Workshops that fit connectors to thick coaxial and vehicle power cable have to bare each end in steps: jacket, braid and insulation, each to its own length. By hand this is slow, hard on the wrists, and often nicks the conductor. They need a floor-standing, semi-automatic stripping machine for coaxial cable. The operator offers one end and the machine bares all its layers; scrap collects inside until it is emptied from the front.

It stands indoors beside assembly benches and runs one shift a day. Braid offcuts conduct, and get everywhere. There is mains power but no compressed air. Two people must be able to move it by hand. Hands guide the cable right up to the entry, so whatever grips there must let go when power fails.

The maker is a machine builder with general machining, fabrication and finishing. Its usual suppliers offer castings, forgings, mouldings, extrusions, heat treatment, coatings, electronics and standard components.

| Need | Target or limit |
|---|---|
| Volume | 150 machines a year |
| Cable diameter | 8 to 40 mm |
| Strip length | up to 180 mm, within 0.5 mm |
| Pull to remove a tight layer | 900 N |
| Output, one layer | 150 ends an hour |
| Cable entry above floor | 800 to 1050 mm |
| Width x length x height | at most 500 x 1400 x 1350 mm |
| Mass | at most 250 kg |
| Supply | 220 V, 50 Hz, at most 1.5 kW |
| Scrap store | at least 15 litres |
| Power failure | grip opens by itself |
| Electrical safety | IEC 60204-1; opening the scrap door stops all motion |

---

## What a thick cable demands

A 40 mm cable is stiff, not quite round, and attached to metres more of itself. It can't be spun, so the cutters must go round it. A tight jacket takes 900 N to pull off, and the grip has to hold against the same force. The sleeve that comes off may be 40 mm across and 180 mm long, and it needs a way out. I size the throat for 45 mm cable, which leaves room for bent ends.

## Hold the cable, move the head

Two straight V blades would be simpler, but they cut a round layer unevenly and tear braid. I choose a rotating head with four blades. Feeding the cable into a fixed head would mean dragging its whole weight, so the clamp stands still and the head rides on a carriage.

The length stop stands 200 mm behind the blades. A carriage stroke of 220 mm therefore takes the blades 20 mm past the cable's end. The 400 W servo and 5 mm lead ball screw give 1.27 N m x 2π x 0.9 / 0.005 m = 1436 N, against 900 N needed, at 250 mm/s.

## Closing blades without filling the throat

Motors on the head would need slip rings. A cone directly behind the blades would occupy the space that the sleeve needs. So the cone sits far back, on a thrust tube inside the spindle, and long levers reach forward beside the sleeve. Each has 126 mm from pivot to roller and 175 mm from pivot to blade. The tube moves 34 mm and each blade 24 mm, from a 49 mm opening to about 1 mm. The depth drive gives 724 N. The centring spring, described next, takes up to 294 N of that, and the rest becomes 430 x 34/24 = 609 N over four blades before friction, return springs and centrifugal force; I expect a cut to need 400 N. What these leave must be worked out; under 400 N, the depth motor must grow.

A second, sprung wedge on the same tube closes four centring jaws just behind the blades' motion. It stalls when the jaws touch the jacket, while the blades carry on. This saves a drive, but the jaws rub on the jacket while cutting.

The head body is aluminium, 144 mm in diameter, to keep its inertia down. A 24:72 belt turns it at 1000 rpm from a 3000 rpm motor.

## Letting the sleeve out

Scrap could leave through the spindle, but a bore above 40 mm would need much larger bearings and displace the thrust tube. Instead the head has four windows, 50 x 204 mm. It stops with one downward; the sleeve drops past stainless deflectors, through the bed and into a bin. A sheet partition keeps braid away from the electrics.

## A clamp that lets go

With no air line, the clamp is electric. A left-and-right-hand screw across the machine would centre the jaws, but the clamp is 210 mm wide and a drive adds about 200 mm: 410 mm at the operator's hands. I lay the screw lengthwise under the cable instead. It pushes a cone with two tracks, which spread the tails of two levers, and these close the jaws.

The cone moves 2 mm and each jaw 1.7 mm per degree of lever, so a jaw gets 1436/2 x 2/1.7 = 845 N before friction. The opening spring takes up to 139 N of it and drag an estimated 55 N, leaving 651 N. In 90 degree V jaws the four flanks then press with 4 x 651/√2 = 1841 N, so 900 N of pull needs a friction value of 0.49. Smooth jaws would not give that reliably, so these are serrated.

The screw has no brake and can be driven backwards. When power fails, the spring has to part the jaws until they are fully open, against an estimated 55 N of drag. One that gives 113 N when shut would leave more for the grip, but it has only 54 N on a 40 mm cable. So I take a long, soft one of 0.873 N/mm, which measures 200 mm when free and 113 mm between open jaws: 0.873 x (200 - 113) = 76 N.

## A stop that is firm and then gone

A sprung stop alone would let a hard push change the length. Here the rod gives 1 mm, trips a sensor, and stands on a pawl's tooth. A solenoid first lifts the pawl, then withdraws the rod by 8 mm. The datum needs no power.

## One bed on a sheet cabinet

A welded cabinet is light but not straight. An 18 mm steel bed therefore carries clamp and rails together. It rests only on eight pads, milled to one plane after welding, 2 mm clear of the deck. The cabinet is 31.75 mm square tube with a 1.52 mm skin; a plate body would spend the mass limit on stiffness that the bed already gives.

## Making 150 a year

Patterns and press tools don't pay at this volume.

- **Cabinet, hoods and guards:** laser-cut, folded sheet, mostly powder coated or zinc plated. Scrap guides above the bed are bare stainless.
- **Motor brackets, headstock and carriage:** 6061 milled from block and plate, with related seats bored in one set-up.
- **Spindle, levers and guides:** 42CrMo4, with seats and slideways ground. The cones and wedge are case-hardened 16MnCr5.
- **Blades:** 600 a year in carbide, which has to be pressed and sintered; faces and bevel are ground.

Servos, drives, ball screws, rails, bearings, belt, springs, sensors, switchgear, touch panel and castors are bought.

## Order of assembly

1. Weld the cabinet, face its bed pads, coat it; fit castors, electrics, bin and door.
2. Bolt down the bed; align rails, then fit length drive, clamp drive and scrap guides.
3. Fit the carriage. Build spindle and head aside, with the stop rod in before the back plate, and insert them from the front.
4. Fit belt, depth drive, stop and drag chain.
5. Fit clamp posts, jaws and levers, and check them on a gauge pin held in the head.
6. Fit the deflector, lay the cables, then fit the hoods.

## Check against the brief

| Target | Verdict |
|---|---|
| 150 a year | Processes suit it, but the hours for three machines a week have to be worked out; the only forming tools of its own are the blades' die and a form for the hot-bent guard |
| Cable 8 to 40 mm | Met: clamp shuts to 2.8 mm, jaws to 4 mm; narrowest passage 47 mm |
| Strip 180 mm | Travel met: stop at 200 mm, stroke 220 mm. Scrap to be tested: only 177 mm lies free between a window's front end and the withdrawn stop, so longer sleeves must tip out, or the stop must withdraw more than 3 mm further |
| Within 0.5 mm | To be tested |
| Pull 900 N | Drive met, 1436 N; grip to be tested on each jacket |
| 150 ends an hour | To be tested; a full carriage stroke takes 0.9 s |
| Entry height 800 to 1050 mm | Met: 930 mm |
| Size 500 x 1400 x 1350 mm | Met: 445 mm with castors swung out, 1245 mm, 1195 mm |
| Mass 250 kg | Met on paper: the pieces and wire add up to about 223 kg; to be weighed |
| Supply | To be tested: planned for 220 V and 1200 W. The four motors' ratings add up to 1750 W, so the board turns the head only while carriage and clamp stand still. Then either head and depth motors work, 950 W, or length, clamp and depth motors, 1000 W, before losses |
| Scrap 15 litres | Met: 21.7 litres up to the bin's hand holes |
| Grip opens | To be tested on each machine: the spring gives 139 N when shut, 93 N on a 40 mm cable and 76 N when fully open, against an estimated 55 N of drag |
| IEC 60204-1, door stop | To be tested; door and front hood switches act through a safety relay |
| Moved by two | To be tested: 223 kg on four swivelling castors |
| All layers, no nicks | To be tested on each cable |
| One shift a day | To be tested: wear; rails and screws may need bellows against braid |

Weak spots that must change before release:

- The 60 mm entry hole admits fingers, and the jaws are about 25 mm behind it. Software sets the gentle 50 N approach and frees the full grip only within 1 mm of the cable's diameter, but neither is a rated safety function. Both must become one, and the grip must wait until a cable is found; this costs a dearer clamp drive or a safety controller.
- Thick sleeves of medium length may bridge the bed's opening instead of falling. The deflectors must turn them lengthwise to it, in a shape to be found by trial.
- The scrap door's key latch can be opened while the head turns. The head brakes in 0.7 s; a hand at 1.6 m/s covers 1.1 m by then, and can reach it. A guard lock must hold the door until the head stands.

Weak spots that stay open:

- A blade lever gives an estimated 0.11 mm at 100 N; dwell at depth has to remove this, or the lever must become deeper.
- Thick cable must be cut at lower speed, because of the rubbing jaws. If this costs the 150 ends an hour, the jaws need rollers.

The model that follows has none of these changes yet.

design.py (build123d, millimetres) builds the pieces and their assembly, and ends with product, the parts list, where each made piece names the folder of its shop programs. Its other words: bodies: what moves as one, the first standing still; joins: how the copies of a body hold; joints: a tree, each at 0 in the pose drawn; stops: copies that meet at the end of a range; loops: pins that close a linkage; couples: gears, screws, belts and cables; followers: pushed along until they touch; springs: their two ends; order: each copy with the way it comes from, and how far; show: about six seconds of the product at work; yearly: how many are made in a year; spec: the ratings, loads, sizes and flows of such a product; drives: what moves each axis; tools: tool points with their payload; harnesses: wires and cables with their ends, holds and runs, cut to length; tolerances: datums, sizes and fits that matter, by piece. Part 1 of 8:

FILE: design.py
"""Floor-standing, semi-automatic rotary stripping machine for coaxial cable of 6 to 45 mm, strip length 200 mm."""
import math

from build123d import *


# ---------------------------------------------------------------- sizes: stock
SHEET, FLOOR_T, BRACKET_T, DECK_T, MESH_T, TAPPED_T = 1.52, 1.9, 2.66, 3.04, 0.91, 4.76
BEND_R, BRACKET_R, TAPPED_R = 1.6, 3, 5
TUBE, SMALL_TUBE, TUBE_WALL, TUBE_R = 31.75, 15.875, 2, 3  # square tube
PITCH = {3: 0.5, 4: 0.7, 5: 0.8, 6: 1, 8: 1.25, 10: 1.5}
CLEAR = {3: 3.4, 4: 4.5, 5: 5.5, 6: 6.6, 8: 9}
BUSHES = {8: (10, 8), 12: (14, 15), 16: (18, 15), 20: (23, 25), 40: (44, 40)}  # wrapped bushes, ISO 3547: outside, length
CIRCLIP_T, CIRCLIP_LUG, CIRCLIP_B, CIRCLIP_GROOVE, CIRCLIP_GROOVE_W, CIRCLIP_GAP = 1.2, 4, 2.6, 19, 1.3, 3.6  # DIN 471, shaft 20
COUNTERBORE = {4: 8, 5: 10, 6: 11, 8: 15}
SUNK = {m: m + 0.5 for m in COUNTERBORE}  # depth of a counterbore
SHOULDER_HEADS = {6: (10, 4.5), 8: (13, 5.5), 12: (18, 9)}  # ISO 7379: across, high
WASHER_T, SMALL_WASHER_T, LUG_T, LUG_L = 1.6, 0.8, 0.8, 17  # ISO 7089 M6 and M4; ring terminal
LOCK_WASHERS = {4: (4.3, 7, 0.5), 5: (5.3, 10, 0.6)}  # bore, outside, thick
SENSOR_L, SENSOR_HOLE = 40, 8.4  # IEC 60947-5-2, M8 x 1
STUD_HOLE, LEAD_IN, RUNNING = 6.5, 0.4, 0.02  # a running fit takes so much off each side of what slides
PRESSED = {d: round(d - 0.03, 2) for d in (6, 8, 10)}  # reamed holes that grip an m6 pin
ROOT_R = 0.8  # inside corners of hardened pieces
EDGE_BREAK, MESH_BREAK = 0.3, 0.2  # brushed off the cut edges of sheet that a hand meets

# ---------------------------------------------------------------- sizes: cables and what holds them
# Each cable as it is ordered, its diameter, and the colours of its cores.
CABLES = {"motor": ("4x0.75 screened chain cable, orange, 600 V", 6.9, "brown black grey green-yellow"), "encoder": ("2x2x0.25 screened twisted pair chain cable, green", 5, "red black blue violet"),
          "sensor": ("3x0.25 chain cable, black", 4, "brown black blue"), "solenoid": ("2x0.34 chain cable, grey", 4.6, "white brown"),
          "safety": ("4x0.25 cable, yellow", 4.8, "brown black blue white"), "power": ("3x0.34 cable, grey", 4.7, "brown green white"), "start": ("4x0.2 cable, grey", 4.6, "brown green yellow white"),
          "panel": ("2x2x0.25 twisted pair cable, grey", 4.7, "brown yellow green white"), "twin": ("2x0.2 cable, grey", 4, "brown white"),
          "step": ("6x0.25 screened cable, grey", 6.1, "brown green yellow grey pink white"), "bus": ("2x2x0.14 screened twisted pair cable, blue", 4.7, "blue white brown")}
WIRE_D = {0.34: 1.5, 0.75: 2.3, 1: 2.8, 1.5: 3, 2.5: 3.7}  # by mm2
TIE_W, TIE_H, TIE_FOOT, TIE_EAR = 12, 5, 2, 13.5  # tie mounts: the screw stands so far beside the bundle
TIE_BASE = 20  # self-adhesive tie bases
LACING_D, LACING_YS, LACING_XS, LACING_Z = 6.35, (715, 765), (-85, -110), 680  # under the deck: two bars across the electrics' room, and over them two along it
LONG_LACING_Z = LACING_Z + LACING_D + 0.5
LACING_PILLAR = (6, 100)  # thread and length
EARTH_TAB_L = 20


def bundle(*members):
    """Across a bundle of cables, by their names, and of wires, by their mm2."""
    ds = [CABLES[member][1] if member in CABLES else WIRE_D[member] for member in members]
    return round(sum(ds) if len(ds) < 3 else 1.2 * math.hypot(*ds), 1)


SERVO_CABLES, CONSOLE_CABLES, FRONT_CABLES = ("motor", "encoder"), ("safety", "power", "start", "panel"), ("sensor", "safety")
CHAIN_CABLES, BED_CABLES = 2 * SERVO_CABLES + 3 * ("sensor",) + ("solenoid",), SERVO_CABLES + CONSOLE_CABLES + FRONT_CABLES

# ---------------------------------------------------------------- sizes: cabinet
CAB_W, CAB_L, CAB_R = 400, 1210, 22
CAB_Z0, CAB_Z1 = 85, 708
CAB_RETURN = 40  # the end panels reach this far round the corners; ground seam
WALL_X = CAB_W / 2 - SHEET
WALL_Z0, WALL_Z1 = CAB_Z0 + FLOOR_T, CAB_Z1 - DECK_T
POST_X = WALL_X - TUBE / 2
FRAME_X = WALL_X - TUBE
POST_YS = (CAB_R + TUBE / 2, CAB_L / 2, CAB_L - CAB_R - TUBE / 2)
RAIL_ZS = (WALL_Z0 + TUBE / 2, WALL_Z1 - TUBE / 2)
PARTITION_Y = POST_YS[1] - TUBE / 2 - SHEET
TRIM_W, TRIM_T, TRIM_Z, TRIM_Y0, TRIM_Y1, TRIM_SLANT = 36, 2, 135, 35, 1182, 9.5
TAPE_T, TAPE_INSET = 1.1, 0.5  # under the trim
CASTOR_X, CASTOR_YS, CASTOR_HOLES, CASTOR_PLATE_T, CASTOR_RACE = 162, (195, 1115), 58, 4, 18
CASTOR_PAD, CASTOR_PAD_T, PAD_NOTCH = 74, 7.94, 75  # let through the floor and welded to the frame
CASTOR_H = WALL_Z0 - CASTOR_PAD_T
CASTOR_TURNS, CASTOR_TRAIL, WHEEL_D, WHEEL_W = (-82, -40), 35, 50, 24
SERVICE_Y, SERVICE_Z, SERVICE_W, SERVICE_H, SERVICE_LAP, SERVICE_PITCH = 890, 430, 500, 450, 20, 220  # left side
FAN_AT, OUTLET_AT, GRILLE_CUT, GRILLE_BACK = (-60, 260), (-60, 580), 124, 12  # rear panel (x, z)
ISOLATOR_AT, INLET_AT, PEDAL_AT, INLET_HOLES = (90, 620), (90, 190), (-130, 155), 40

# ---------------------------------------------------------------- sizes: door and scrap bin
DOORWAY_W, DOORWAY_Z, DOOR_GAP = 320, 551, 2
KEEPER_X, KEEPER_W, KEEPER_H, KEEPER_T = -190, 38, 80, TAPPED_T
CAM_Y, CAM_T, CAM_SQUARE = CAB_R + 0.5, 2.5, 7
DOOR_W, DOOR_DEPTH = DOORWAY_W - 2 * DOOR_GAP, CAB_R - KEEPER_T
DOOR_Z0, DOOR_Z1 = WALL_Z0 + WASHER_T, DOORWAY_Z - DOOR_GAP
HINGE_X, HINGE_Y, HINGE_HOLE, HINGE_BLOCK_H = 149, 9, 6.2, 12
DOOR_OPEN, LINTEL_W, LINTEL_H, STAY_R, STAY_W, STAY_T, STAY_ROOT = 100, 352, 40, 84, 22, 6.35, (-240, -20)
STAY_Z = DOOR_Z1 - SHEET
SWITCH_X, SWITCH_Z, SWITCH_L, SWITCH_W, SWITCH_T, SWITCH_EAR, SWITCH_HOLES, SWITCH_GAP = -126, 358, 48, 25, 13, 3.5, 38, 3  # interlocks
SWITCH_Y = SHEET + 2 * SWITCH_T + SWITCH_GAP
PARTITION_WAY, SMALL_GROMMET_HOLE, SMALL_GROMMET_BORE = (-151, 450), 10, 4.8
WINDOW_W, WINDOW_H, WINDOW_Z, WINDOW_R = 220, 117, 445, 10
PANE_T, PANE_LAP = 3, 20
SLOT_L, SLOT_W, SLOT_PITCH, SLOT_Z, SLOT_RISE, SLOT_ROWS = 41, 3.5, 50, 153, 11.25, 9
LATCH_X, LATCH_Z, LATCH_W, LATCH_H, LATCH_CUT, LATCH_KEY = -112, 317, 53, 37, (46, 30), 9
BIN_W, BIN_L, BIN_H, RUNNER, RUNNER_T = 266, 540, 215, 25.4, 3
HOLD_L, HOLD_W, HOLD_Z = 110, 34, 172  # hand hold
BIN_Z, RUNNER_Y = WALL_Z0 + TUBE + RUNNER_T, CAB_R + 8
DROP_X0, DROP_X1, DROP_Y0, DROP_Y1, CHUTE_H = -62, 128, 200, 583, 180  # way of the scrap

# ---------------------------------------------------------------- sizes: hoods, guard and console
LEAN, CREASE_Z, HOOD_TOP_W, HOOD_R, HOOD_Z0 = 11, 914, 300, 25, CAB_Z1 + 1.5
FRONT_W, FRONT_Y, FRONT_TOP = 336, 50, 1044
REAR_W, REAR_Y, REAR_TOP, REAR_END = 360, 425, 1167, 1204
HOOD_GAP = 1
HOOD_RELIEF = (3, 100)  # the back stands clear of the walls so high, and lets them spring over their seats
HOOD_SEAT_D, HOOD_SEAT_FACE, HOOD_SEAT_T, HOOD_SEAT_RIM, HOOD_SEAT_SHANK, HOOD_SEAT_L = 14, 10, 0.9, 0.2, 8, 10  # between bed and hood at each screw
TONGUE_X, TONGUE_W, TONGUE_Y, TONGUE_L = 60, 30, 460, 42  # the front hood hooks into the rear one
OPENING_W, OPENING_Z, OPENING_Y, OPENING_CHAMFER = 184, 891, 374, 19
GUARD_W, GUARD_T, GUARD_R, GUARD_Z, GUARD_Y, CABLE_HOLE = 236, 4, 6, 872, 395, 60
GUARD_STUD_X, GUARD_STUD_YS, GUARD_STUD_ZS, GUARD_LIFT = 105, (170, 360), (940, 1005), 11
FRONT_SCREW_X, FRONT_SCREW_Z = 120, 730
REAR_SCREW_YS, REAR_SCREW_Z = (487, 817, 1147), 721
VENT_H = 19
FRONT_VENT_Y, FRONT_VENT_L, FRONT_VENT_Z, FRONT_VENT_PITCH, FRONT_VENT_R = 99, 281, 730, 41, 12
REAR_VENT_END, REAR_VENT_LS, REAR_VENT_FIRST, REAR_VENT_PITCH = 1136, (129, 157, 185), 37, 48
MESH_HOLE, MESH_PITCH, MESH_RISE, MESH_ROWS, MESH_LAP = 4, 6, 5, 4, 16
CONSOLE_W, CONSOLE_RISE, CONSOLE_Z, CONSOLE_END, CONSOLE_R = 206, 14, 1048, 586, 6
CONSOLE_POST_X, CONSOLE_POST_Y = 90, 560
PANEL_W, PANEL_H, PANEL_Z, PANEL_CUT, PANEL_BACK, PANEL_SCREWS = 150, 95, 1109, (138, 83), 30, 80
PANEL_CLAMP, GASKET_T, GASKET_ROOM = PANEL_BACK + SHEET, 1.5, 1
SCREEN_W, SCREEN_H = 110, 64
BUTTON_PITCH, BUTTON_Y, BUTTON_HOLE = 45, 553, 22.3

# ---------------------------------------------------------------- sizes: bed and length axis
AXIS_Z = 930
BED_T, BED_Y0, BED_STEP, BED_Y1, BED_NOSE_W = 18, 84, 440, 1196, 326
BED_W = round(REAR_W - 2 * (SHEET + HOOD_GAP))
BED_SEAT_D, BED_SEAT_H = 28, 2  # the bed lies only on the pads' bosses, which rise through the deck and are milled to one plane after welding
BED_Z0 = CAB_Z1 + BED_SEAT_H
BED_Z = BED_Z0 + BED_T
BED_PAD, BED_PAD_W, BED_PAD_T = 36, 38.1, 12
BED_SCREW_YS = (130, 400, 660, 1125)
BED_SCREWS = [(s * (FRAME_X - BED_PAD / 2), y) for s in (-1, 1) for y in BED_SCREW_YS]
BED_EYES = [(s * 146, y) for s in (-1, 1) for y in (300, 1170)]
BED_WAY_D, BED_EDGE_HOLE, DROP_R = 50, HOOD_SEAT_L + 2, 10
BED_WELL = (-40, 40, 700, 960, 20)  # under the ball screw: lightens the bed, and collects spent grease on the deck
CABLE_WAYS, ENTRY_HOLE = [(-142, 730), (142, 780), (-55, 1128)], 40
# The bores of the split gland in each way: diameter, and place along y.
ENTRIES = {"Left": [(bundle(*BED_CABLES, "sensor", 2.5), 0)], "Right": [(bundle(*CHAIN_CABLES), 0)], "Rear": [(bundle("motor"), -6), (bundle("encoder"), 6)]}
HEAD_Y, HEAD_FOREMOST, STROKE = 228, 162, 220  # the head's face
HEAD_REARMOST = HEAD_FOREMOST + STROKE
RAIL_X, RAIL_L = 90, 558
RAIL_PITCH, RAIL_W, RAIL_H, RAIL_SINK = 60, 20, 17.5, 8.5  # rail 20
BLOCK_W, BLOCK_H, BLOCK_HOLES = 44, 30, (32, 36)  # square block 20
BLOCK_SS, RISER_L, RISER_H, RISER_SINK = (440, 690), 50, 42, 7  # every _S is a distance behind the head's face
RAIL_Y = HEAD_FOREMOST + STROKE / 2 + sum(BLOCK_SS) / 2
BUFFER_D, BUFFER_L, BUFFER_Z, BUFFER_BLOCK, BUFFER_SCREW, BUFFER_SINK = 20, 20, 50, (44, 38, 62), 13, 24
BUFFER_SCREW_Y, BUFFER_GIVE, BUFFER_ROOM, HORN_Z = 11, 3, 26, 33  # once a buffer has given so far, the riser meets the horns of its block
BUFFER_YS = (HEAD_FOREMOST + BLOCK_SS[0] - RISER_L / 2 - BUFFER_L, HEAD_REARMOST + BLOCK_SS[1] + RISER_L / 2 + BUFFER_L)
SCREW_H, LEAD, LONG_THREAD, SHORT_THREAD = 36, 5, 310, 100  # ball screws 16 x 5, their axis above the seat
LENGTH_SHOULDER_Y, NUT_S0, NUT_S1 = 980, 520, 560
FLOATING_Y = LENGTH_SHOULDER_Y - LONG_THREAD - 4
FLOATING_W, FLOATING_T, FLOATING_H, FLOATING_LUG, FLOATING_HOLES = 60, 20, 25, 10, 46  # BF12
NUT_BORE, NUT_L, NUT_FLANGE, NUT_CIRCLE, NUT_THREAD, NIPPLE_ANGLE = 28, 40, 10, 38, 12, 22.5  # ball nut 16, DIN 69051
NUT_HOLES = [(NUT_CIRCLE / 2 * math.cos(a), NUT_CIRCLE / 2 * math.sin(a)) for a in map(math.radians, (0, 45, 135, 180, 225, 315))]
DRIVE_W, DRIVE_BASE, DRIVE_TOP, SUPPORT_TOP = 66, 12, 32, 23
SUPPORT_SEAT, SUPPORT_CIRCLE, MOTOR_SEAT, MOTOR_CIRCLE, MOTOR_WALL = 19, 44, 101, 70, 10  # behind the screw's shoulder
SUPPORT_BORE, MOTOR_BORE, SUPPORT_FLANGE = 36, 50, 10
SUPPORT_L, COUPLING_Z, MOTOR_FLANGE, SERVO_L, SHORT_SERVO_L = 31, -85, 7.5, 100, 80
SPIN_SERVO, SPIN_SERVO_L, SPIN_CIRCLE, SPIN_BORE, SPIN_SHAFT, SPIN_KEY = 80, 150, 90, 70, 19, 6  # servo 80
SERVOS = {60: (MOTOR_CIRCLE, MOTOR_BORE, 5, 14, 30), SPIN_SERVO: (SPIN_CIRCLE, SPIN_BORE, 6, SPIN_SHAFT, 35)}  # by flange: circle, spigot, screws, shaft and its length
SERVO_PLUGS, PLUG_H = (45, 22), 9  # power and encoder, from the motor's rear end
SERVO_PLUG_H, SPIN_PLUG_H = (flange / 2 + PLUG_H for flange in SERVOS)
DRIVE_FEET = [(s * 26, z) for s in (-1, 1) for z in (-42, -80)]
SENSOR_H, SENSOR_REACH, SENSOR_FEET = 18, 8, [(-22, -13), (-22, 13)]
LENGTH_HOME = (-RAIL_X - 23, HEAD_REARMOST + BLOCK_SS[1] + 15)
HOOD_SWITCH_X, HOOD_SWITCH_Z, HOOD_SWITCH_FOOT_Y = -72, 758, 104
DEFLECTOR_X, DEFLECTOR_WALL, DEFLECTOR_SLOPE, DEFLECTOR_Y0, DEFLECTOR_Y1 = 38, 67.5, 30, 182, 490  # one slope, 50 clear of a scrap window's lip
DEFLECTOR_FOOT, PLUG_NOTCH = 20, (380, 452, 68)  # the clamp motor's plugs stand out through the notch, with room for two fingers: from, to, high
DEFLECTOR_EAVE, DEFLECTOR_GAP, DEFLECTOR_LIFT, TAB_W, GREASE_HOLE = 3, 0.5, 12, 22, 20  # lifted so far, it slides out to the left under the head
FENCE_X, FENCE_Y, FENCE_H, TRAY_X, TRAY_SLOPE, TRAY_END = 134, 552, 67, -DROP_X0, 55, 632  # the tray lies between the rails and under the carriage
DEFLECTOR_SCREWS = [(DROP_X0 - 12, y) for y in (210, 290, 370)]
LOW_WALL_END, CHEEK_Y = DEFLECTOR_Y1 - SHEET - DEFLECTOR_GAP, DEFLECTOR_Y1 + DEFLECTOR_GAP
LOW_WALL_SCREWS = [(DEFLECTOR_X - 10, y) for y in (DEFLECTOR_Y0 + TAB_W / 2, LOW_WALL_END - TAB_W / 2)]
TRAY_SCREWS = [(DROP_X0 - 12, CHEEK_Y + TAB_W / 2), (FENCE_X - TAB_W / 2, FENCE_Y + 12)]
CHAIN_X, CHAIN_W, CHAIN_LINK, CHAIN_R, CHAIN_FIXED_Y, CHAIN_BEND_Y = 146, 38, 23, 75, 920, 1030
CHAIN_ROOM, CHAIN_FLOOR, CHAIN_PITCH, CHAIN_WINDOW, CHAIN_END_L = (25, 18), 2.5, 27, 16, 20
CHAIN_SCREWS = [(CHAIN_X + s * 7, CHAIN_FIXED_Y + 12) for s in (-1, 1)]
RAIL_SHOULDER = (8, 3)  # the right rail is pushed against it
BED_EARTHS = {"bed": (-135, 815, 0), "rear hood": (150, 420, 180), "front hood": (-150, 205, 180)}  # x, y, turn
BED_TIES = {"bed": [(-140, y) for y in (595, 505)], "bed front": [(-128, y) for y in (370, 250, 135)], "console plug": [(-163, 530)], "length home": [(-165, y) for y in (830, 930, 1030)]}
BED_PILLAR = (-145, 160)

# ---------------------------------------------------------------- sizes: carriage, spindle, depth axis and stop
PLATE_X0, PLATE_X1, PLATE_S0, PLATE_S1, PLATE_T = -146, 124, 405, 720, 15
PLATE_Z0 = BED_Z + BLOCK_H + RISER_H
PLATE_Z = PLATE_Z0 + PLATE_T
CENTRE_H = AXIS_Z - PLATE_Z
NUT_HOUSING_SCREWS = [(s * 20, y) for s in (-1, 1) for y in (NUT_S0 + 8, NUT_S1 - 8)]
STOCK_W, STOCK_S0, STOCK_S1 = 100, 410, 520
STOCK_SCREWS = [(s * 36, y) for s in (-1, 1) for y in (STOCK_S0 + 15, STOCK_S1 - 15)]
STOCK_DOWELS = [(s * 36, (STOCK_S0 + STOCK_S1) / 2) for s in (-1, 1)]
SPINDLE_D, SPINDLE_BEARING_D, SPINDLE_BEARING_W, STOCK_BORE = 45, 75, 16, 68  # bearing 7009
SPINDLE_BORE, SPIGOT_D, SPINDLE_FLANGE_D, SPINDLE_SHOULDER_D = 21, 40, 80, 52
KEY_W, KEYWAY_DEPTH = 14, 5.5  # DIN 6885
BEARING_SS = (STOCK_S0 + 2, STOCK_S1 - 2 - SPINDLE_BEARING_W)
SPINDLE_S0, SPINDLE_FLANGE_S, SPINDLE_S1, SPINDLE_CIRCLE = 382, 396, 564, 62
PULLEY_S, PULLEY_L, KEY_L = STOCK_S1 - 2, 30, 28
KEY_S = PULLEY_S + 1 + KEY_L / 2
BELT_PITCH, BELT_W, BELT_S, BELT_TEETH, BIG_TEETH, SMALL_TEETH, BELT_CENTRES = 5, 15, 535, 104, 72, 24, 134.54
BELT_LAND, BELT_BACK = 0.57, 1.17
SPIN_DROP, SPIN_MOTOR_S = 66, 508
PULLEY_HUB, HUB_ROOM = 32, 2  # the motor's pulley runs so far clear of the belt shield, wherever its slots put it
SPIN_W, SPIN_L, SPIN_WALL, SPIN_FOOT, SPIN_SLOT = 84, 64, 8, 10, 8
SPIN_X = -math.sqrt(BELT_CENTRES**2 - SPIN_DROP**2)
SPIN_FEET = [(s * 19, 52) for s in (-1, 1)]
DEPTH, DEPTH_X, DEPTH_SHOULDER_S = 34, 90, 551
YOKE_S0, YOKE_S1, FOOT_T, FOOT_SCREW, FOOT_KEY = 604, 628, 15, 12, 3
DEPTH_RAIL_L, DEPTH_DOWEL = 138, 51
YOKE_S = (YOKE_S0 + YOKE_S1) / 2
YOKE_BORE, YOKE_BEARING_D, YOKE_BEARING_W = 34, 40, 12  # bearing 6203
POST_S0, POST_S1, POST_FOOT, DEPTH_BUFFER_Z = 662, 674, 12, 41
FOOT_S0, FOOT_S1 = STOCK_S1 + BUFFER_L + DEPTH, POST_S0 - BUFFER_L
DEPTH_RAIL_S = (STOCK_S1 + POST_S0) / 2
COVER_CIRCLE, STOCK_BUFFER_Z = 50, 38
STOCK_TIE_X, STOCK_TIE_S, PLATE_TIE_XS, PLATE_TIE_S = 22, 480, (58, -50), 690
INDEX_CIRCLE, SPINDLE_HOME_S = 134, SPINDLE_FLANGE_S + 4.8  # a sensor on the headstock sees two screw heads, each opposite a scrap window
BELT_GUARD = [(32, -56.5), (63, -26), (63, 26), (26, 63), (-29, 63), (-147, -55), (-147, -92), (-113, -92)]  # x, z about the spindle
PILLARS, PILLAR_L, SHIELD_SCREWS = [(-58, -56), (-68, -18)], 25, [(-36, -84), (36, -84)]
DEPTH_HOME = (-23, YOKE_S + 20)
CARRIER_S, CARRIER_XS, CARRIER_W, CARRIER_WEB, CARRIER_H = 636, (52, 68), 24, 125, 60
CARRIER_TIE_SS = (464, 516)  # the carrier's arm leads the cables on in line with the chain; the thin ones come back under it
# A cable moves the rod by TRIGGER_PLAY, trips the sensor and stands firm on the pawl's tooth, 200 behind the blades. Once it is clamped, the carriage backs off 1 and the solenoid pulls:
# in its first PAWL_LEAD the sleeve's cone lifts the pawl, then the sleeve draws the rod back. Thin cable and short strips are set against the shut centring jaws instead, close to the clamp.
ROD_D, STOP_S, STOP_TRAVEL, STOP_SPRING_L, TRIGGER_PLAY, PAWL_LEAD = 7.938, 215, 8, 6.5, 1, 4
DISC_D, DISC_T, DISC_HUB_D, DISC_L, DISC_SCREW = 87, 3, 20, 11, 7  # the disc fills the head's bore, and walls the scrap off from wedge and cone
END_S, END_D, END_L, END_SEAT, END_SCREW, ROD_BORE = POST_S1, 22, 24, 12, 6, 8
LINK_D, LINK_L, LINK_THREAD = 6, 10, 9.5  # shoulder screws ISO 7379, M5: the pawl's pivot, and the link from rod end to sleeve
SLEEVE_S, SLEEVE_NECK_R, SLEEVE_LAND_R, SLEEVE_R, SLEEVE_LAND = END_S + END_L, 9.5, 12, 8, (7, 15)
SLEEVE_FLOOR, SLEEVE_STEP = LINK_L - PAWL_LEAD, LINK_L + SHOULDER_HEADS[LINK_D][1] + STOP_SPRING_L
ARMATURE_D, ARMATURE_END, ARMATURE_EYE, END_PIN_D = 12, 11, 5.2, 4  # the solenoid's plunger: so much of it lies in the sleeve, and its eye so far from its tip
SLEEVE_L = SLEEVE_STEP + ARMATURE_END
SLEEVE_BORES = [(LINK_D + 0.3, SLEEVE_L), (SHOULDER_HEADS[LINK_D][0] + 0.5, SLEEVE_L - SLEEVE_FLOOR), (ARMATURE_D + 0.1, ARMATURE_END)]  # diameter, depth from the rear
SOLENOID_AXIS, SOLENOID_HOLES, SOLENOID_T, SOLENOID_COIL = 16.8, (11, 39), 2, 27.6
SOLENOID_L, SOLENOID_CORE, SOLENOID_STROKE, RETURN_SPRING_L = 50, 15, PAWL_LEAD + STOP_TRAVEL, 20
SOLENOID_S = SLEEVE_S + SLEEVE_L + RETURN_SPRING_L
PAWL_S, PAWL_Z, PAWL_T, PAWL_EYE_R, PAWL_HOLE = (POST_S0 + POST_S1) / 2, 10, 9.5, 5.5, 6.1  # the pivot lies in line with the tooth, so that no push lifts it
PAWL_ARCH, PAWL_TOP, PAWL_TOOTH, PAWL_NOSE, PAWL_NOSE_R, PAWL_HEEL = 14, 21, 4, (20.5, 10.6), 2, (-14, 6)
TRIGGER_S, TRIGGER_GAP, SHELF_SCREWS = SLEEVE_S + TRIGGER_PLAY / 2, END_D / 2 + 1, [(-13, -38), (13, -38)]

# ---------------------------------------------------------------- sizes: head (x radial, y across, z behind the face)
FACE_D, THROAT, HEAD_TURN = 148, 52, 40
FUNNEL_D, FLARE, RAMP_ANGLE, RAMP_S, RAMP_LAND = 47, 0.5, 30, 47, 3  # the cover leads a cable past the open jaws; behind the blades the throat widens all the way to the windows
GUIDE_S, JAW_S1, BLADE_S, BACK_S, BODY_S0, BODY_S1 = 5, 14, 16, 27, 31.5, 380
BODY_D, BODY_TUBE_BORE, BODY_BORE, BODY_BORE_L = 144, 95.25, 98, 70
SCRAP_W, SCRAP_S0, SCRAP_S1, SCRAP_R, LEVER_SLOT_S1 = 50, 46, 250, 6.35, 342
SCRAP_LIP, RIDGE_R = 31.2, 8  # a cutter passes the rim of a scrap window so far from the levers' middle
FACE_CIRCLE, BODY_CIRCLE, FACE_DOWEL_ANGLE = 122, 121, 29
LEVER_T, LEVER_OFFSET, PIVOT_R, PIVOT_S, PIVOT_D = 8, 8, 58, 198, 8
LEVER_BELLY, LEVER_CREST = -10.5, 21  # from the pivot; the belly stays out of the scrap windows
ECCENTRIC_D, ECCENTRIC_THROW, ECCENTRIC_END, ECCENTRIC_SPOT, ECCENTRIC_LOCK, ECCENTRIC_SLOT = 10, 0.25, 20, 13, 16, 1.6  # trims its blade by 0.6 either way
ECCENTRIC_S = PIVOT_S + ECCENTRIC_THROW
BLADE_TIP_R, JAW_TIP_R, TIP_D, BLADE_TIP_S, JAW_TIP_S = 63.5, 60, 10, 23, 9.5
BLADE_OPEN, JAW_OPEN, OVERLAP = 24.5, 24.8, 0.5  # the blades pass each other like a pinwheel
BLADE_L, BLADE_W, BLADE_T, BLADE_BEVEL, BLADE_SCREW, HOLDER_L = 30, 14, 3.5, 25, 24, 48.5
BLADE_REACH, ACCESS_D = 18, 10  # a blade cuts so deep, and its screw comes out through cover, jaw and guide disc
JAW_W, JAW_L, JAW_NOSE, JAW_WINDOW, JAW_LEAD, JAW_LEAD_ANGLE = 28, 46, 14.5, (18, 42), 1.5, 30
SLIDE_PLAY, BLADE_SINK, TIP_FLOOR = 0.06, 0.1, 3.5
DISC_WAY, PLATE_WAY = (33, 68, 2.5), (35, 69, 1)  # for the levers in guide disc and back plate: from, to, corner radius
ROLLER_D, ROLLER_S, ROLLER_W, ROLLER_SHIM, SKID_S, SKID_T = 16, 324, 5, 1, 276, 6
# The jaws close 0.3 to 0.4 behind the blades, down to a diameter of 4: they centre the cable before a blade is through its jacket, and pass clear over the layer that the blades bare.
WEDGE_S, WEDGE_L, WEDGE_R, WEDGE_CREST, WEDGE_ANGLE = 274, 44, 13, 23.5, 15
CONE_S, CONE_L, CONE_HUB, CONE_R, CONE_ANGLE = 324, 41, 52, 27.5, 26
SKID_R = WEDGE_R + (SKID_S - WEDGE_S) * math.tan(math.radians(WEDGE_ANGLE)) + ROLLER_D / 2 / math.cos(math.radians(WEDGE_ANGLE))
ROLLER_R = CONE_R + (ROLLER_S - CONE_S) * math.tan(math.radians(CONE_ANGLE)) + ROLLER_D / 2 / math.cos(math.radians(CONE_ANGLE))
CONE_HUB_R, CONE_SCREW, CONE_RECESS_R, CONE_RECESS = 20, 47, 25, 24
WEDGE_SPRING_S0, WEDGE_SPRING_S1, WEDGE_SPRING_R = 298, 360, 14.5
DRIVE_PIN, DRIVE_SLOT_W, DRIVE_SLOT_R = (24, 24), 8.2, 29.5
CAP_S, CAP_R, CAP_W, CAP_T, CAP_SCREW, SPRING_SEAT, LEVER_SPRING_R0, LEVER_SPRING_R1 = 264, 66, 16, 12, 18, 5.6, 50, 76
TUBE_D, TUBE_BORE, TUBE_END_D, TUBE_S0, TUBE_S1 = 20, 9, 17, 270, 640  # thrust tube

# ---------------------------------------------------------------- sizes: clamp
CLAMP_Y, CLAMP_T, CLAMP_SPAN, CLAMP_POST_W, CLAMP_POST_TOP = 116, 40, 160, 25, 922
CLAMP_BLOCK_T, CLAMP_BLOCK_H, CLAMP_SINK = 60, 94, 30
CLAMP_SCREWS = [(s * 45, y) for s in (-1, 1) for y in (CLAMP_Y + 12, CLAMP_Y + 48)]
CLAMP_DOWELS = [(s * 68, CLAMP_Y + 48) for s in (-1, 1)]
CLAMP_POST_SCREW_ZS, GUIDE_ROD_ZS, GUIDE_ROD_D = (748, 802), (848, 890), 16
GUIDE_ROD_L, ROD_SCREW = 230, 16  # each holder is fast on one rod, which slides in both posts, and rides on the other
CLAMP_HOME_X, CLAMP_HOME_Z = -CLAMP_SPAN / 2 - 0.5, sum(GUIDE_ROD_ZS) / 2
APEX, APEX_OPEN, APEX_SHUT = 28, 38, 2  # from the axis to the root of each V
GRIP_H, GRIP_BACK, GRIP_BASE, GRIP_W, GRIP_TEETH, GRIP_SCREW = 52, 31, 11, 33, 5, 14
GRIP_TIP, SERRATION, SERRATION_PITCH = 2.5, 0.4, 0.95
SLIDE_IN, SLIDE_OUT, SLIDE_Z0, SLIDE_Z1, SLIDE_CHEEK = 10, 42, 832, 960, 6  # jaw holder, outward from the V's root
SPRING_STEP, SPRING_STEP_Z, SPRING_STEP_R = 17, 874, 9  # the right holder's foot is stepped back to give the clamp's spring its length
PIN_OUT, PIN_Z, PIN_D, PIN_SEAT = 28, 896, 10, 9
FULCRUM_X, FULCRUM_Z, CRANK, CLAMP_LEVER_T, FOLLOWER_D, FOLLOWER_SEAT = 21, 802, 15, 15.8, 19, 6.1
FOLLOWER_W, FULCRUM_D, FULCRUM_SEAT = 11, 12, 24  # a pivot's shoulder is let so far into the block
FOLLOWER_STUD, FOLLOWER_SHANK = 20, 10  # cam follower CF8: its stud, and the plain part of this before the M8
LEVER_Y, CLAMP_LEVER_L = CLAMP_Y - 8, 121
JAW_RATE = 1.7  # a slightly curved slot moves the jaw so far for each degree of its lever
CLAMP_AXIS_Z = BED_Z + SCREW_H
TAIL = FULCRUM_Z - CLAMP_AXIS_Z
PLUNGER_D, PLUNGER_NOSE, PLUNGER_ANGLE, PLUNGER_L, PLUNGER_FLANGE, PLUNGER_PIN = 40, 10, 18, 123, 13, 28
PLUNGER_RATE, TRACK_L = 2, 56  # the cone goes so far for each degree of the levers
CLAMP_SHOULDER_Y, GUIDE_SCREW_L = 247, 55


def lever_tilt(apex):
    """Outward tilt of a clamp lever in degrees, with the V's root so far from the axis."""
    return math.degrees(math.atan2(APEX + PIN_OUT - FULCRUM_X, PIN_Z - FULCRUM_Z)) - CRANK + (apex - APEX) / JAW_RATE


def pin_on_lever(apex):
    """Where the jaw's pin then lies in the lever's slot."""
    return Vector(apex + PIN_OUT - FULCRUM_X, PIN_Z - FULCRUM_Z).rotate(Axis.Z, lever_tilt(apex))


CLAMP_SHUT = (APEX - APEX_SHUT) / JAW_RATE * PLUNGER_RATE
NOSE_Y = CLAMP_Y + CLAMP_BLOCK_T + CLAMP_SHUT + PLUNGER_FLANGE - PLUNGER_L
CLAMP_OPEN = CLAMP_SHUT + PLUNGER_FLANGE - GUIDE_SCREW_L

# ---------------------------------------------------------------- sizes: electrics (across and up on the mounting plate)
BAR_W, BAR_T = 25.4, 6.35
MOUNT_W, MOUNT_H = 480, 430
MOUNT_X = FRAME_X - TAPPED_T
MOUNT_SCREWS = [(u, v) for u in (-230, 230) for v in (-200, 200)]
AMPLIFIER_US, AMPLIFIER_V = (-180, -120, -60, 0), 130
AMPLIFIER_HOLES, AMPLIFIER_FOOT, AMPLIFIER_FRONT, AMPLIFIER_PLUGS = 156, 3, 168, 170
# A drive's sockets: the plug that each takes, its place, and its mouth.
SOCKETS = {"motor": ("pluggable 5.08 5", (-10, 30), (15.2, 25.6)), "brake": ("pluggable 5.08 4", (-10, -5), (15.2, 20.5)), "mains": ("pluggable 5.08 3", (-10, -45), (15.2, 15.5)),
           "encoder": ("D-sub 9", (10, 30), (15.2, 31.3)), "step": ("D-sub 15", (10, -10), (15.2, 39.6)), "bus out": ("RJ45", (10, -43), (8.5, 11.9)), "bus in": ("RJ45", (10, -61), (8.5, 11.9))}
BOARD_AT, BOARD_W, BOARD_H, BOARD_T, BOARD_R, BOARD_LIFT = (130, 115), 160, 100, 1.6, 2, 10
BOARD_HOLES = [(u, v) for u in (-75, -25, 25, 75) for v in (-45, 45)]
AXES, PLUG_ROW = ("length", "spindle", "depth", "clamp"), 36
BOARD_PLUGS = {**{f"{axis} drive": (21 * k - 62, -PLUG_ROW) for k, axis in enumerate(AXES)}, "pedal": (18, -PLUG_ROW), "safety": (29, -PLUG_ROW), "fan": (42, -PLUG_ROW), "supply": (62, -PLUG_ROW),
               **{name: (13 * k - 64, PLUG_ROW) for k, name in enumerate(("length home", "depth home", "clamp home", "spindle home", "trigger", "power", "start"))},
               "panel": (34, PLUG_ROW), "drive bus": (49, PLUG_ROW), "solenoid": (62, PLUG_ROW)}
DUCTS = {"Upper": (8, 40), "Lower": (-202, 25)}  # place and width
DUCT_L, DUCT_H, DUCT_PITCH, DUCT_SCREWS = 420, 60, 20, (-180, 0, 180)
DIN_AT, DIN_L, DIN_SCREWS = (27, -101), 370, (-150, 150)
# On the rail: width, height, depth, nose, shoulder, and the pitch of the clamps.
SWITCHGEAR = {"Circuit breaker": (35.6, 85, 68, 45, 44, 18), "Contactor": (45, 58, 73, 34.8, 51.1, 8.6), "Safety relay": (22.5, 100, 115, 80, 95, 5), "Power supply": (40, 125, 113, 110, 100, 6.4),
              **dict.fromkeys(("Terminal", "Earth terminal"), (5.2, 65, 42, 44, 26, 0)), "End stop": (8, 45, 30, 20, 24, 0)}
# The marks of their clamps, by rows: above and below in the shoulder, then above and below in the nose.
MARKS = {"Circuit breaker": ("1 3", "2 4"), "Contactor": ("A1 1 3 5 21", "A2 2 4 6 22"), "Safety relay": ("14 13 37 47", "A1 A2", "48 S34 38", "S11 S21 S12 S22"),
         "Power supply": ("+1 +2 -1 -2", "L N PE"), **dict.fromkeys(("Terminal", "Earth terminal"), "abcd"), "End stop": ()}
MAINS_TERMINALS, CONTROL_TERMINALS = "L N PE L1 N1 PE1 L2 N2 PE2 R1 R2".split(), "24V 0V1 0V2 START SAFE WAKE COIL S1 S2 S3 S4 S5 S6 S7 S8".split()
TERMINAL_PITCH, DIN_H, WIRE_DEPTH, WIRE_HOLE = 5.4, 7.5, 10, 3.6
RAIL_GEAR = {"rear end": ("End stop", -149), "Q": ("Circuit breaker", -126.5),
             **{mark: ("Earth terminal" if "PE" in mark else "Terminal", k * TERMINAL_PITCH - 105.5) for k, mark in enumerate(MAINS_TERMINALS)},
             "K2": ("Contactor", -26), "K1": ("Contactor", 20), "G": ("Power supply", 67), "K3": ("Safety relay", 104.5),
             **{mark: ("Terminal", k * TERMINAL_PITCH + 119) for k, mark in enumerate(CONTROL_TERMINALS)}, "front end": ("End stop", 201.5)}
FILTER_AT, FILTER_HOLES, FILTER_POLE_H = (-186, DIN_AT[1]), 90, 27
FILTER_POLES = {"L": -11.5, "N": 11.5, "PE": 21.5}
MOUNT_EARTHS = {"cabinet": (-212, -30, -90), "supply": (-212, -162, 90), "drives": (-152.5, -140, 0), "0 V": (212, -140, 0), "bed": (205, 195, -90)}  # across, up, turn
MOUNT_TIES, DRIVE_PILLAR, BOARD_PILLAR = [(228, v) for v in (172, 82)], (100, 50), (130, 180)
RESISTOR_AT, RESISTOR_L, RESISTOR_W, RESISTOR_H, RESISTOR_HOLES, RESISTOR_FOOT = (-20, 685), 165, 40, 20, 150, 2  # on the floor of the electrics' room, away from the scrap
BOSS_D, BOSS_H = 19.05, 12  # welded earth bosses
INLET_TABS, INLET_BACK = {"L": (-7, 3), "N": (7, 3), "PE": (0, 7)}, 32
ISOLATOR_STEM, ISOLATOR_BLOCK, ISOLATOR_POLE = 45, (50, 36, 25, 60), 8  # the block: width, height, and from where to where behind the panel
BUTTON_TABS, BUTTON_BACK = [(x, y) for x in (-5, 5) for y in (-4, 4)], 38
FAN_T, FAN_TABS, PANEL_SOCKET, PEDAL_PIN, PEDAL_BACK = 25, [(-56, -40), (-56, -32)], (-45, -28), 3.8, 12
SOLENOID_TABS, TAB_L = [(22, 43, z) for z in (-4, 4)], 7

UP, DOWN, FRONT, BACK, LEFT, RIGHT = (0, 0, 1), (0, 0, -1), (0, -1, 0), (0, 1, 0), (-1, 0, 0), (1, 0, 0)
ON, UNDER = (Align.CENTER, Align.CENTER, Align.MIN), (Align.CENTER, Align.CENTER, Align.MAX)
SIDES = (-1, 1)
TAN, COS, SIN = (f(math.radians(LEAN)) for f in (math.tan, math.cos, math.sin))


# ---------------------------------------------------------------- places and common features
def facing(at, way, x=None):
    """A place whose z axis looks along way."""
    way = Vector(way).normalized()
    x = Vector(x or (BACK if abs(way.X) > 0.9 else RIGHT))
    return Plane(at, x_dir=x - way * x.dot(way), z_dir=way).location


def grid(across, along, at=(0, 0)):
    return [(at[0] + a * across / 2, at[1] + b * along / 2) for a in SIDES for b in SIDES]


def circle(d, count, start=0):
    return [(d / 2 * math.cos(a), d / 2 * math.sin(a)) for a in (math.radians(start + 360 * k / count) for k in range(count))]


def row(length):
    """Screw places along a profile rail."""
    count = int((length - 14) // RAIL_PITCH) + 1
    return [(k - (count - 1) / 2) * RAIL_PITCH for k in range(count)]


def leaning(y):
    """The leaning face that meets the deck at y: x across, y up the slope, z outward."""
    return Plane((0, y, CAB_Z1), x_dir=RIGHT, z_dir=(0, -COS, SIN))


def slope(z):
    return (z - CAB_Z1) / COS


def lean_y(y, z):
    return y + (z - CAB_Z1) * TAN


def outline(*corners):
    """A sketch through corners (u, v), or (u, v, radius) where they are rounded."""
    with BuildSketch() as sketch:
        Polygon(*[c[:2] for c in corners], align=None)
        for u, v, radius in (c for c in corners if len(c) > 2):
            fillet(sketch.vertices().sort_by_distance((u, v, 0))[0], radius)
    return sketch.sketch


def symmetric(right):
    return outline(*right, *[(-u, *rest) for u, *rest in right[::-1]])

def folded(line, t, radii):
    """Section of folded sheet: line is one face, the metal lies to its left, radii are the inside ones."""
    points = [Vector(*p) for p in line]
    ways = [(b - a).normalized() for a, b in zip(points, points[1:])]
    lefts = [Vector(-w.Y, w.X) for w in ways]
    near, far = [line[0]], [tuple(points[0] + lefts[0] * t)[:2]]
    for p, a, b, r in zip(points[1:], lefts, lefts[1:], radii):
        q, outside = p + (a + b) * (t / (1 + a.dot(b))), a.cross(b).Z > 0
        near.append((p.X, p.Y, r + t * outside))
        far.append((q.X, q.Y, r + t * (not outside)))
    return outline(*near, line[-1], tuple(points[-1] + lefts[-1] * t)[:2], *far[::-1])


def prism(sketch, axis, start, end, mode=Mode.ADD):
    """Extrudes a sketch along x (drawn in y, z), y (drawn in x, z) or z."""
    plane, way = {"x": (Plane.YZ.offset(start), RIGHT), "y": (Plane.XZ.offset(-start), BACK), "z": (Plane.XY.offset(start), UP)}[axis]
    extrude(plane * sketch, amount=end - start, dir=way, mode=mode)


def block(x0, x1, y0, y1, z0, z1, mode=Mode.ADD):
    with Locations(((x0 + x1) / 2, (y0 + y1) / 2, (z0 + z1) / 2)):
        Box(abs(x1 - x0), abs(y1 - y0), abs(z1 - z0), mode=mode)


def turned(*profile, mode=Mode.ADD):
    """Revolves a profile (radius, z) about z."""
    revolve(Plane.XZ * outline(*profile), axis=Axis.Z, mode=mode)


def rounds(points, way, d, length, mode=Mode.ADD):
    with Locations(*[facing(p, way) for p in points]):
        Cylinder(d / 2, length, align=ON, mode=mode)


def holes(points, way, d, depth):
    rounds(points, way, d, depth, Mode.SUBTRACT)


def bored(points, way, d, depth):
    """Seats, with a lead-in."""
    holes(points, way, d, depth)
    with Locations(*[facing(p, way) for p in points]):
        Cone(d / 2 + LEAD_IN, d / 2, LEAD_IN, align=ON, mode=Mode.SUBTRACT)


def pointed(points, way, d, depth):
    """Blind holes that end in the drill's point."""
    holes(points, way, d, depth)
    with Locations(*[facing(p, way) * Pos(0, 0, depth) for p in points]):
        Cone(d / 2, 0, 0.3 * d, align=ON, mode=Mode.SUBTRACT)


def tapped(points, way, m, depth, drilled=holes):
    """Blind threads, drilled three pitches deeper."""
    holes(points, way, m, depth)
    drilled(points, way, round(m - PITCH[m] + 0.01, 1), depth + 3 * PITCH[m])


def counterbored(points, way, m, depth, sink=None):
    holes(points, way, CLEAR[m], depth)
    holes(points, way, COUNTERBORE[m], sink or SUNK[m])


def countersunk(points, way, m, depth):
    """For ISO 10642."""
    holes(points, way, CLEAR[m], depth)
    with Locations(*[facing(p, way) for p in points]):
        Cone(1.12 * m, m / 2, 0.62 * m, align=ON, mode=Mode.SUBTRACT)


def hexagon(flats, z0, z1, mode=Mode.ADD):
    with BuildSketch() as sketch:
        RegularPolygon(flats / 2, 6, major_radius=False)
    prism(sketch.sketch, "z", z0, z1, mode)


def window(u0, u1, v0, v1, *radius):
    return outline((u0, v0, *radius), (u1, v0, *radius), (u1, v1, *radius), (u0, v1, *radius))


def pocket(sketch, axis, mouth, floor):
    """Cuts a sketch down to a floor that meets its walls in a radius."""
    with BuildPart(mode=Mode.PRIVATE) as room:
        prism(sketch, axis, mouth, floor)
        fillet(room.faces().sort_by(getattr(Axis, axis.upper()), reverse=floor > mouth)[0].edges(), ROOT_R)
    add(room.part, mode=Mode.SUBTRACT)


def inside_corners(sketch):
    """The sharp corners of an outline in which a cutter leaves its radius."""
    face = sketch.faces()[0]
    return [corner for corner in face.outer_wire().vertices() if sum(face.is_inside(Vector(corner) + Vector(p)) for p in circle(0.1, 36, 1)) > 19]


def break_edges(sheet, side, size, seams=()):
    """Chamfers the cut edges of a sheet, on the side nearest to a point and on over its bends. Edges in the planes of seams, where it butts on another, stay square."""
    if not size:
        return
    faces = {face: face.edges() for face in sheet.faces()}
    skin = [sheet.faces().sort_by_distance(side)[0]]
    for face in skin:
        for edge in face.outer_wire().edges():
            skin += [other for other in faces if other not in skin and edge in faces[other] and other.normal_at(edge @ 0.5).dot(face.normal_at(edge @ 0.5)) > 0.999]
    edges = [edge for face in skin for edge in faces[face]]
    chamfer([edge for edge in edges if edges.count(edge) == 1 and not any(seam.contains(edge @ 0.5, 0.01) for seam in seams)], size)


def level(points, z):
    return [(x, y, z) for x, y in points]


# ---------------------------------------------------------------- cabinet
def frame_tube(length, size=TUBE):
    with BuildPart() as tube:
        with BuildSketch():
            RectangleRounded(size, size, TUBE_R)
            RectangleRounded(size - 2 * TUBE_WALL, size - 2 * TUBE_WALL, TUBE_R - TUBE_WALL, mode=Mode.SUBTRACT)
        extrude(amount=length)
    return tube.part


def make_frame_post():
    return frame_tube(WALL_Z1 - WALL_Z0)


def make_frame_rail():
    return frame_tube(POST_YS[1] - POST_YS[0] - TUBE)


def make_cross_member():
    return frame_tube(2 * FRAME_X)


CASTORS = [(s * CASTOR_X, y) for y in CASTOR_YS for s in SIDES]


def make_floor(broken=EDGE_BREAK):
    with BuildPart() as floor:
        prism(window(-CAB_W / 2, CAB_W / 2, 0, CAB_L, CAB_R), "z", 0, FLOOR_T)
        prism(window(-DOORWAY_W / 2, HINGE_X - 8, -10, CAB_R, 2), "z", 0, FLOOR_T, Mode.SUBTRACT)  # leaves the door's lower lug
        holes([(HINGE_X, HINGE_Y, 0)], UP, HINGE_HOLE, FLOOR_T)
        with BuildSketch():
            with Locations(*[(s * CAB_W / 2, y) for y in CASTOR_YS for s in SIDES]):
                RectangleRounded(CAB_W - 2 * CASTOR_X + PAD_NOTCH, PAD_NOTCH, 3)
        extrude(amount=FLOOR_T, mode=Mode.SUBTRACT)
        break_edges(floor, (0, CAB_L / 2, 0), broken)
    return floor.part


def make_deck(broken=EDGE_BREAK):
    with BuildPart() as deck:
        prism(window(-CAB_W / 2, CAB_W / 2, 0, CAB_L, CAB_R), "z", 0, DECK_T)
        prism(window(DROP_X0, DROP_X1, DROP_Y0, DROP_Y1, DROP_R), "z", 0, DECK_T, Mode.SUBTRACT)
        holes(level(BED_SCREWS, 0), UP, BED_SEAT_D + 0.5, DECK_T)
        holes(level(CABLE_WAYS, 0), UP, ENTRY_HOLE, DECK_T)
        break_edges(deck, (0, FRONT_Y, DECK_T), broken)
    return deck.part


def end_panel():
    half = CAB_W / 2
    prism(folded([(-half, CAB_RETURN), (-half, 0), (half, 0), (half, CAB_RETURN)], SHEET, [CAB_R - SHEET] * 2), "z", 0, WALL_Z1 - WALL_Z0)


def make_front_panel(broken=EDGE_BREAK):
    with BuildPart() as panel:
        end_panel()
        block(-DOORWAY_W / 2, DOORWAY_W / 2, 0, SHEET, 0, DOORWAY_Z - WALL_Z0, Mode.SUBTRACT)
        for y in (0, SHEET):
            break_edges(panel, (0, y, DOORWAY_Z), broken, [Plane.XY, Plane.XY.offset(WALL_Z1 - WALL_Z0), Plane.XZ.offset(-CAB_RETURN)])
    return panel.part


def make_rear_panel():
    def seen(at):
        return -at[0], at[1] - WALL_Z0

    with BuildPart() as panel:
        end_panel()
        with BuildSketch(Plane.XZ):
            with Locations(seen(FAN_AT), seen(OUTLET_AT)):
                Rectangle(GRILLE_CUT, GRILLE_CUT)
            with Locations(seen(ISOLATOR_AT)):
                Circle(BUTTON_HOLE / 2)
            with Locations(seen(PEDAL_AT)):
                Circle(8.1)  # GX16
            with Locations(seen(INLET_AT)):  # IEC 60320 C14 with a fuse drawer
                RectangleRounded(27.5, 31.5, 2)
                with GridLocations(INLET_HOLES, 1, 2, 1):
                    Circle(CLEAR[3] / 2)
        extrude(amount=-SHEET, mode=Mode.SUBTRACT)
    return panel.part


SIDE_SEAMS = [Plane.YZ.offset(CAB_RETURN), Plane.YZ.offset(CAB_L - CAB_RETURN), Plane.XZ.offset(-WALL_Z1)]  # the foot lies open at the castors


def make_right_panel(broken=EDGE_BREAK):
    with BuildPart() as panel:
        block(CAB_RETURN, CAB_L - CAB_RETURN, WALL_Z0, WALL_Z1, 0, SHEET)
        for z in (0, SHEET):
            break_edges(panel, (CAB_L / 2, SERVICE_Z, z), broken, SIDE_SEAMS)
    return panel.part


SERVICE_SCREWS = [(k * SERVICE_PITCH, s * (SERVICE_H + SERVICE_LAP) / 2) for k in (-1, 0, 1) for s in SIDES]


def make_left_panel(broken=EDGE_BREAK):
    with BuildPart() as panel:
        add(make_right_panel(broken=0))
        with BuildSketch():
            with Locations((SERVICE_Y, SERVICE_Z)):
                RectangleRounded(SERVICE_W, SERVICE_H, 8)
        extrude(amount=SHEET, mode=Mode.SUBTRACT)
        for z in (0, SHEET):
            break_edges(panel, (CAB_L / 2, SERVICE_Z, z), broken, SIDE_SEAMS)
        holes([(SERVICE_Y + u, SERVICE_Z + v, 0) for u, v in SERVICE_SCREWS], UP, 6.4, SHEET)  # for clinch nuts M5, which need square rims
    return panel.part


def make_service_cover(broken=EDGE_BREAK):
    with BuildPart() as cover:
        with BuildSketch():
            RectangleRounded(SERVICE_W + 2 * SERVICE_LAP, SERVICE_H + 2 * SERVICE_LAP, 8)
            with Locations(*SERVICE_SCREWS):
                Circle(3, mode=Mode.SUBTRACT)
        extrude(amount=SHEET)
        for z in (0, SHEET):
            break_edges(cover, (0, 0, z), broken)
    return cover.part


def make_partition():
    with BuildPart() as wall:
        Box(2 * POST_X, RAIL_ZS[1] - RAIL_ZS[0], SHEET, align=ON)
        with GridLocations(2 * POST_X, RAIL_ZS[1] - RAIL_ZS[0], 2, 2):  # round the frame's rails
            Box(TUBE + 2, TUBE + 2, SHEET, align=ON, mode=Mode.SUBTRACT)
        holes([(PARTITION_WAY[0], sum(RAIL_ZS) / 2 - PARTITION_WAY[1], 0)], UP, SMALL_GROMMET_HOLE, SHEET)
    return wall.part


def make_chute_half():
    x, y = (DROP_X1 - DROP_X0) / 2, (DROP_Y1 - DROP_Y0) / 2
    with BuildPart() as chute:
        prism(folded([(-x - SHEET, -y - SHEET), (x + SHEET, -y - SHEET), (x + SHEET, y)], SHEET, [BEND_R]), "z", -CHUTE_H, 0)
    return chute.part


def make_bin_runner():
    with BuildPart() as runner:
        prism(outline((0, 0), (RUNNER, 0), (RUNNER, RUNNER_T), (RUNNER_T, RUNNER_T), (RUNNER_T, RUNNER), (0, RUNNER)), "z", 0, PARTITION_Y - RUNNER_Y)
    return runner.part


def make_plate_bar():
    with BuildPart() as bar:
        block(0, BAR_T, -BAR_W / 2, BAR_W / 2, WALL_Z0 + TUBE - SERVICE_Z, WALL_Z1 - TUBE - SERVICE_Z)
        holes([(0, 0, v) for _, v in MOUNT_SCREWS[:2]], RIGHT, 6, BAR_T)
    return bar.part


def make_bed_pad():
    with BuildPart() as pad:
        Box(BED_PAD, BED_PAD_W, BED_PAD_T, align=UNDER)
        Cylinder(BED_SEAT_D / 2, DECK_T + BED_SEAT_H, align=ON)
        Hole(4)
    return pad.part


def make_castor_pad():
    with BuildPart() as pad:
        with BuildSketch():
            RectangleRounded(CASTOR_PAD, CASTOR_PAD, 3)
            with GridLocations(CASTOR_HOLES, CASTOR_HOLES, 2, 2):
                Circle(3, mode=Mode.SUBTRACT)
        extrude(amount=CASTOR_PAD_T)
    return pad.part


def make_door_lintel():  # stiffens the doorway, carries the upper pivot and stops the stay
    with BuildPart() as lintel:
        prism(folded([(SHEET, 0), (CAB_R, 0), (CAB_R, LINTEL_H)], DECK_T, [BRACKET_R]), "x", -LINTEL_W / 2, LINTEL_W / 2)
        holes([(HINGE_X, HINGE_Y, 0)], UP, HINGE_HOLE, DECK_T)
    return lintel.part


STAY_END = Rot(0, 0, 180 - DOOR_OPEN - math.degrees(math.asin((CAB_R + SHOULDER_HEADS[12][0] / 2 - HINGE_Y) / STAY_R))) * Pos(STAY_R, 0)


def make_door_stay():  # an arc about the hinge, on a bar that stiffens the door's top; its stop screw meets the lintel
    root, middle = ((Rot(0, 0, turn) * Pos(STAY_R, 0)).position for turn in (175, 120))
    with BuildPart() as stay:
        with BuildSketch():
            SlotArc(Edge.make_three_point_arc(root, middle, STAY_END.position), STAY_W)
            add(window(*STAY_ROOT, BEND_R + SHEET - HINGE_Y, DOOR_DEPTH + 4 - HINGE_Y, 2))
            with Locations(STAY_END):
                Circle(5, mode=Mode.SUBTRACT)
        extrude(amount=-STAY_T)
    return stay.part


SWITCH_SCREWS = [(s * SWITCH_HOLES / 2, 0) for s in SIDES]


def make_switch_tab():  # holds the door's safety switch
    post, end, half = -FRAME_X - SWITCH_X, SWITCH_L / 2 + 2, SWITCH_W / 2
    with BuildPart() as tab:
        prism(outline((post, -half), (end, -half, 4), (end, half, 4), (post, half)), "z", 0, KEEPER_T)
        holes(level(SWITCH_SCREWS, 0), UP, 4, KEEPER_T)
    return tab.part


def make_earth_boss():
    return sleeve(5, BOSS_D, BOSS_H)


def make_lacing_bar():
    with BuildPart() as bar:
        Cylinder(LACING_D / 2, 2 * FRAME_X, align=ON)
    return bar.part


def make_long_lacing_bar():
    with BuildPart() as bar:
        Cylinder(LACING_D / 2, POST_YS[2] - POST_YS[1] - TUBE, align=ON)
    return bar.part


def make_door_keeper():
    with BuildPart() as keeper:
        prism(window(0, KEEPER_W, -KEEPER_H / 2, KEEPER_H / 2, 3), "z", 0, KEEPER_T)
    return keeper.part
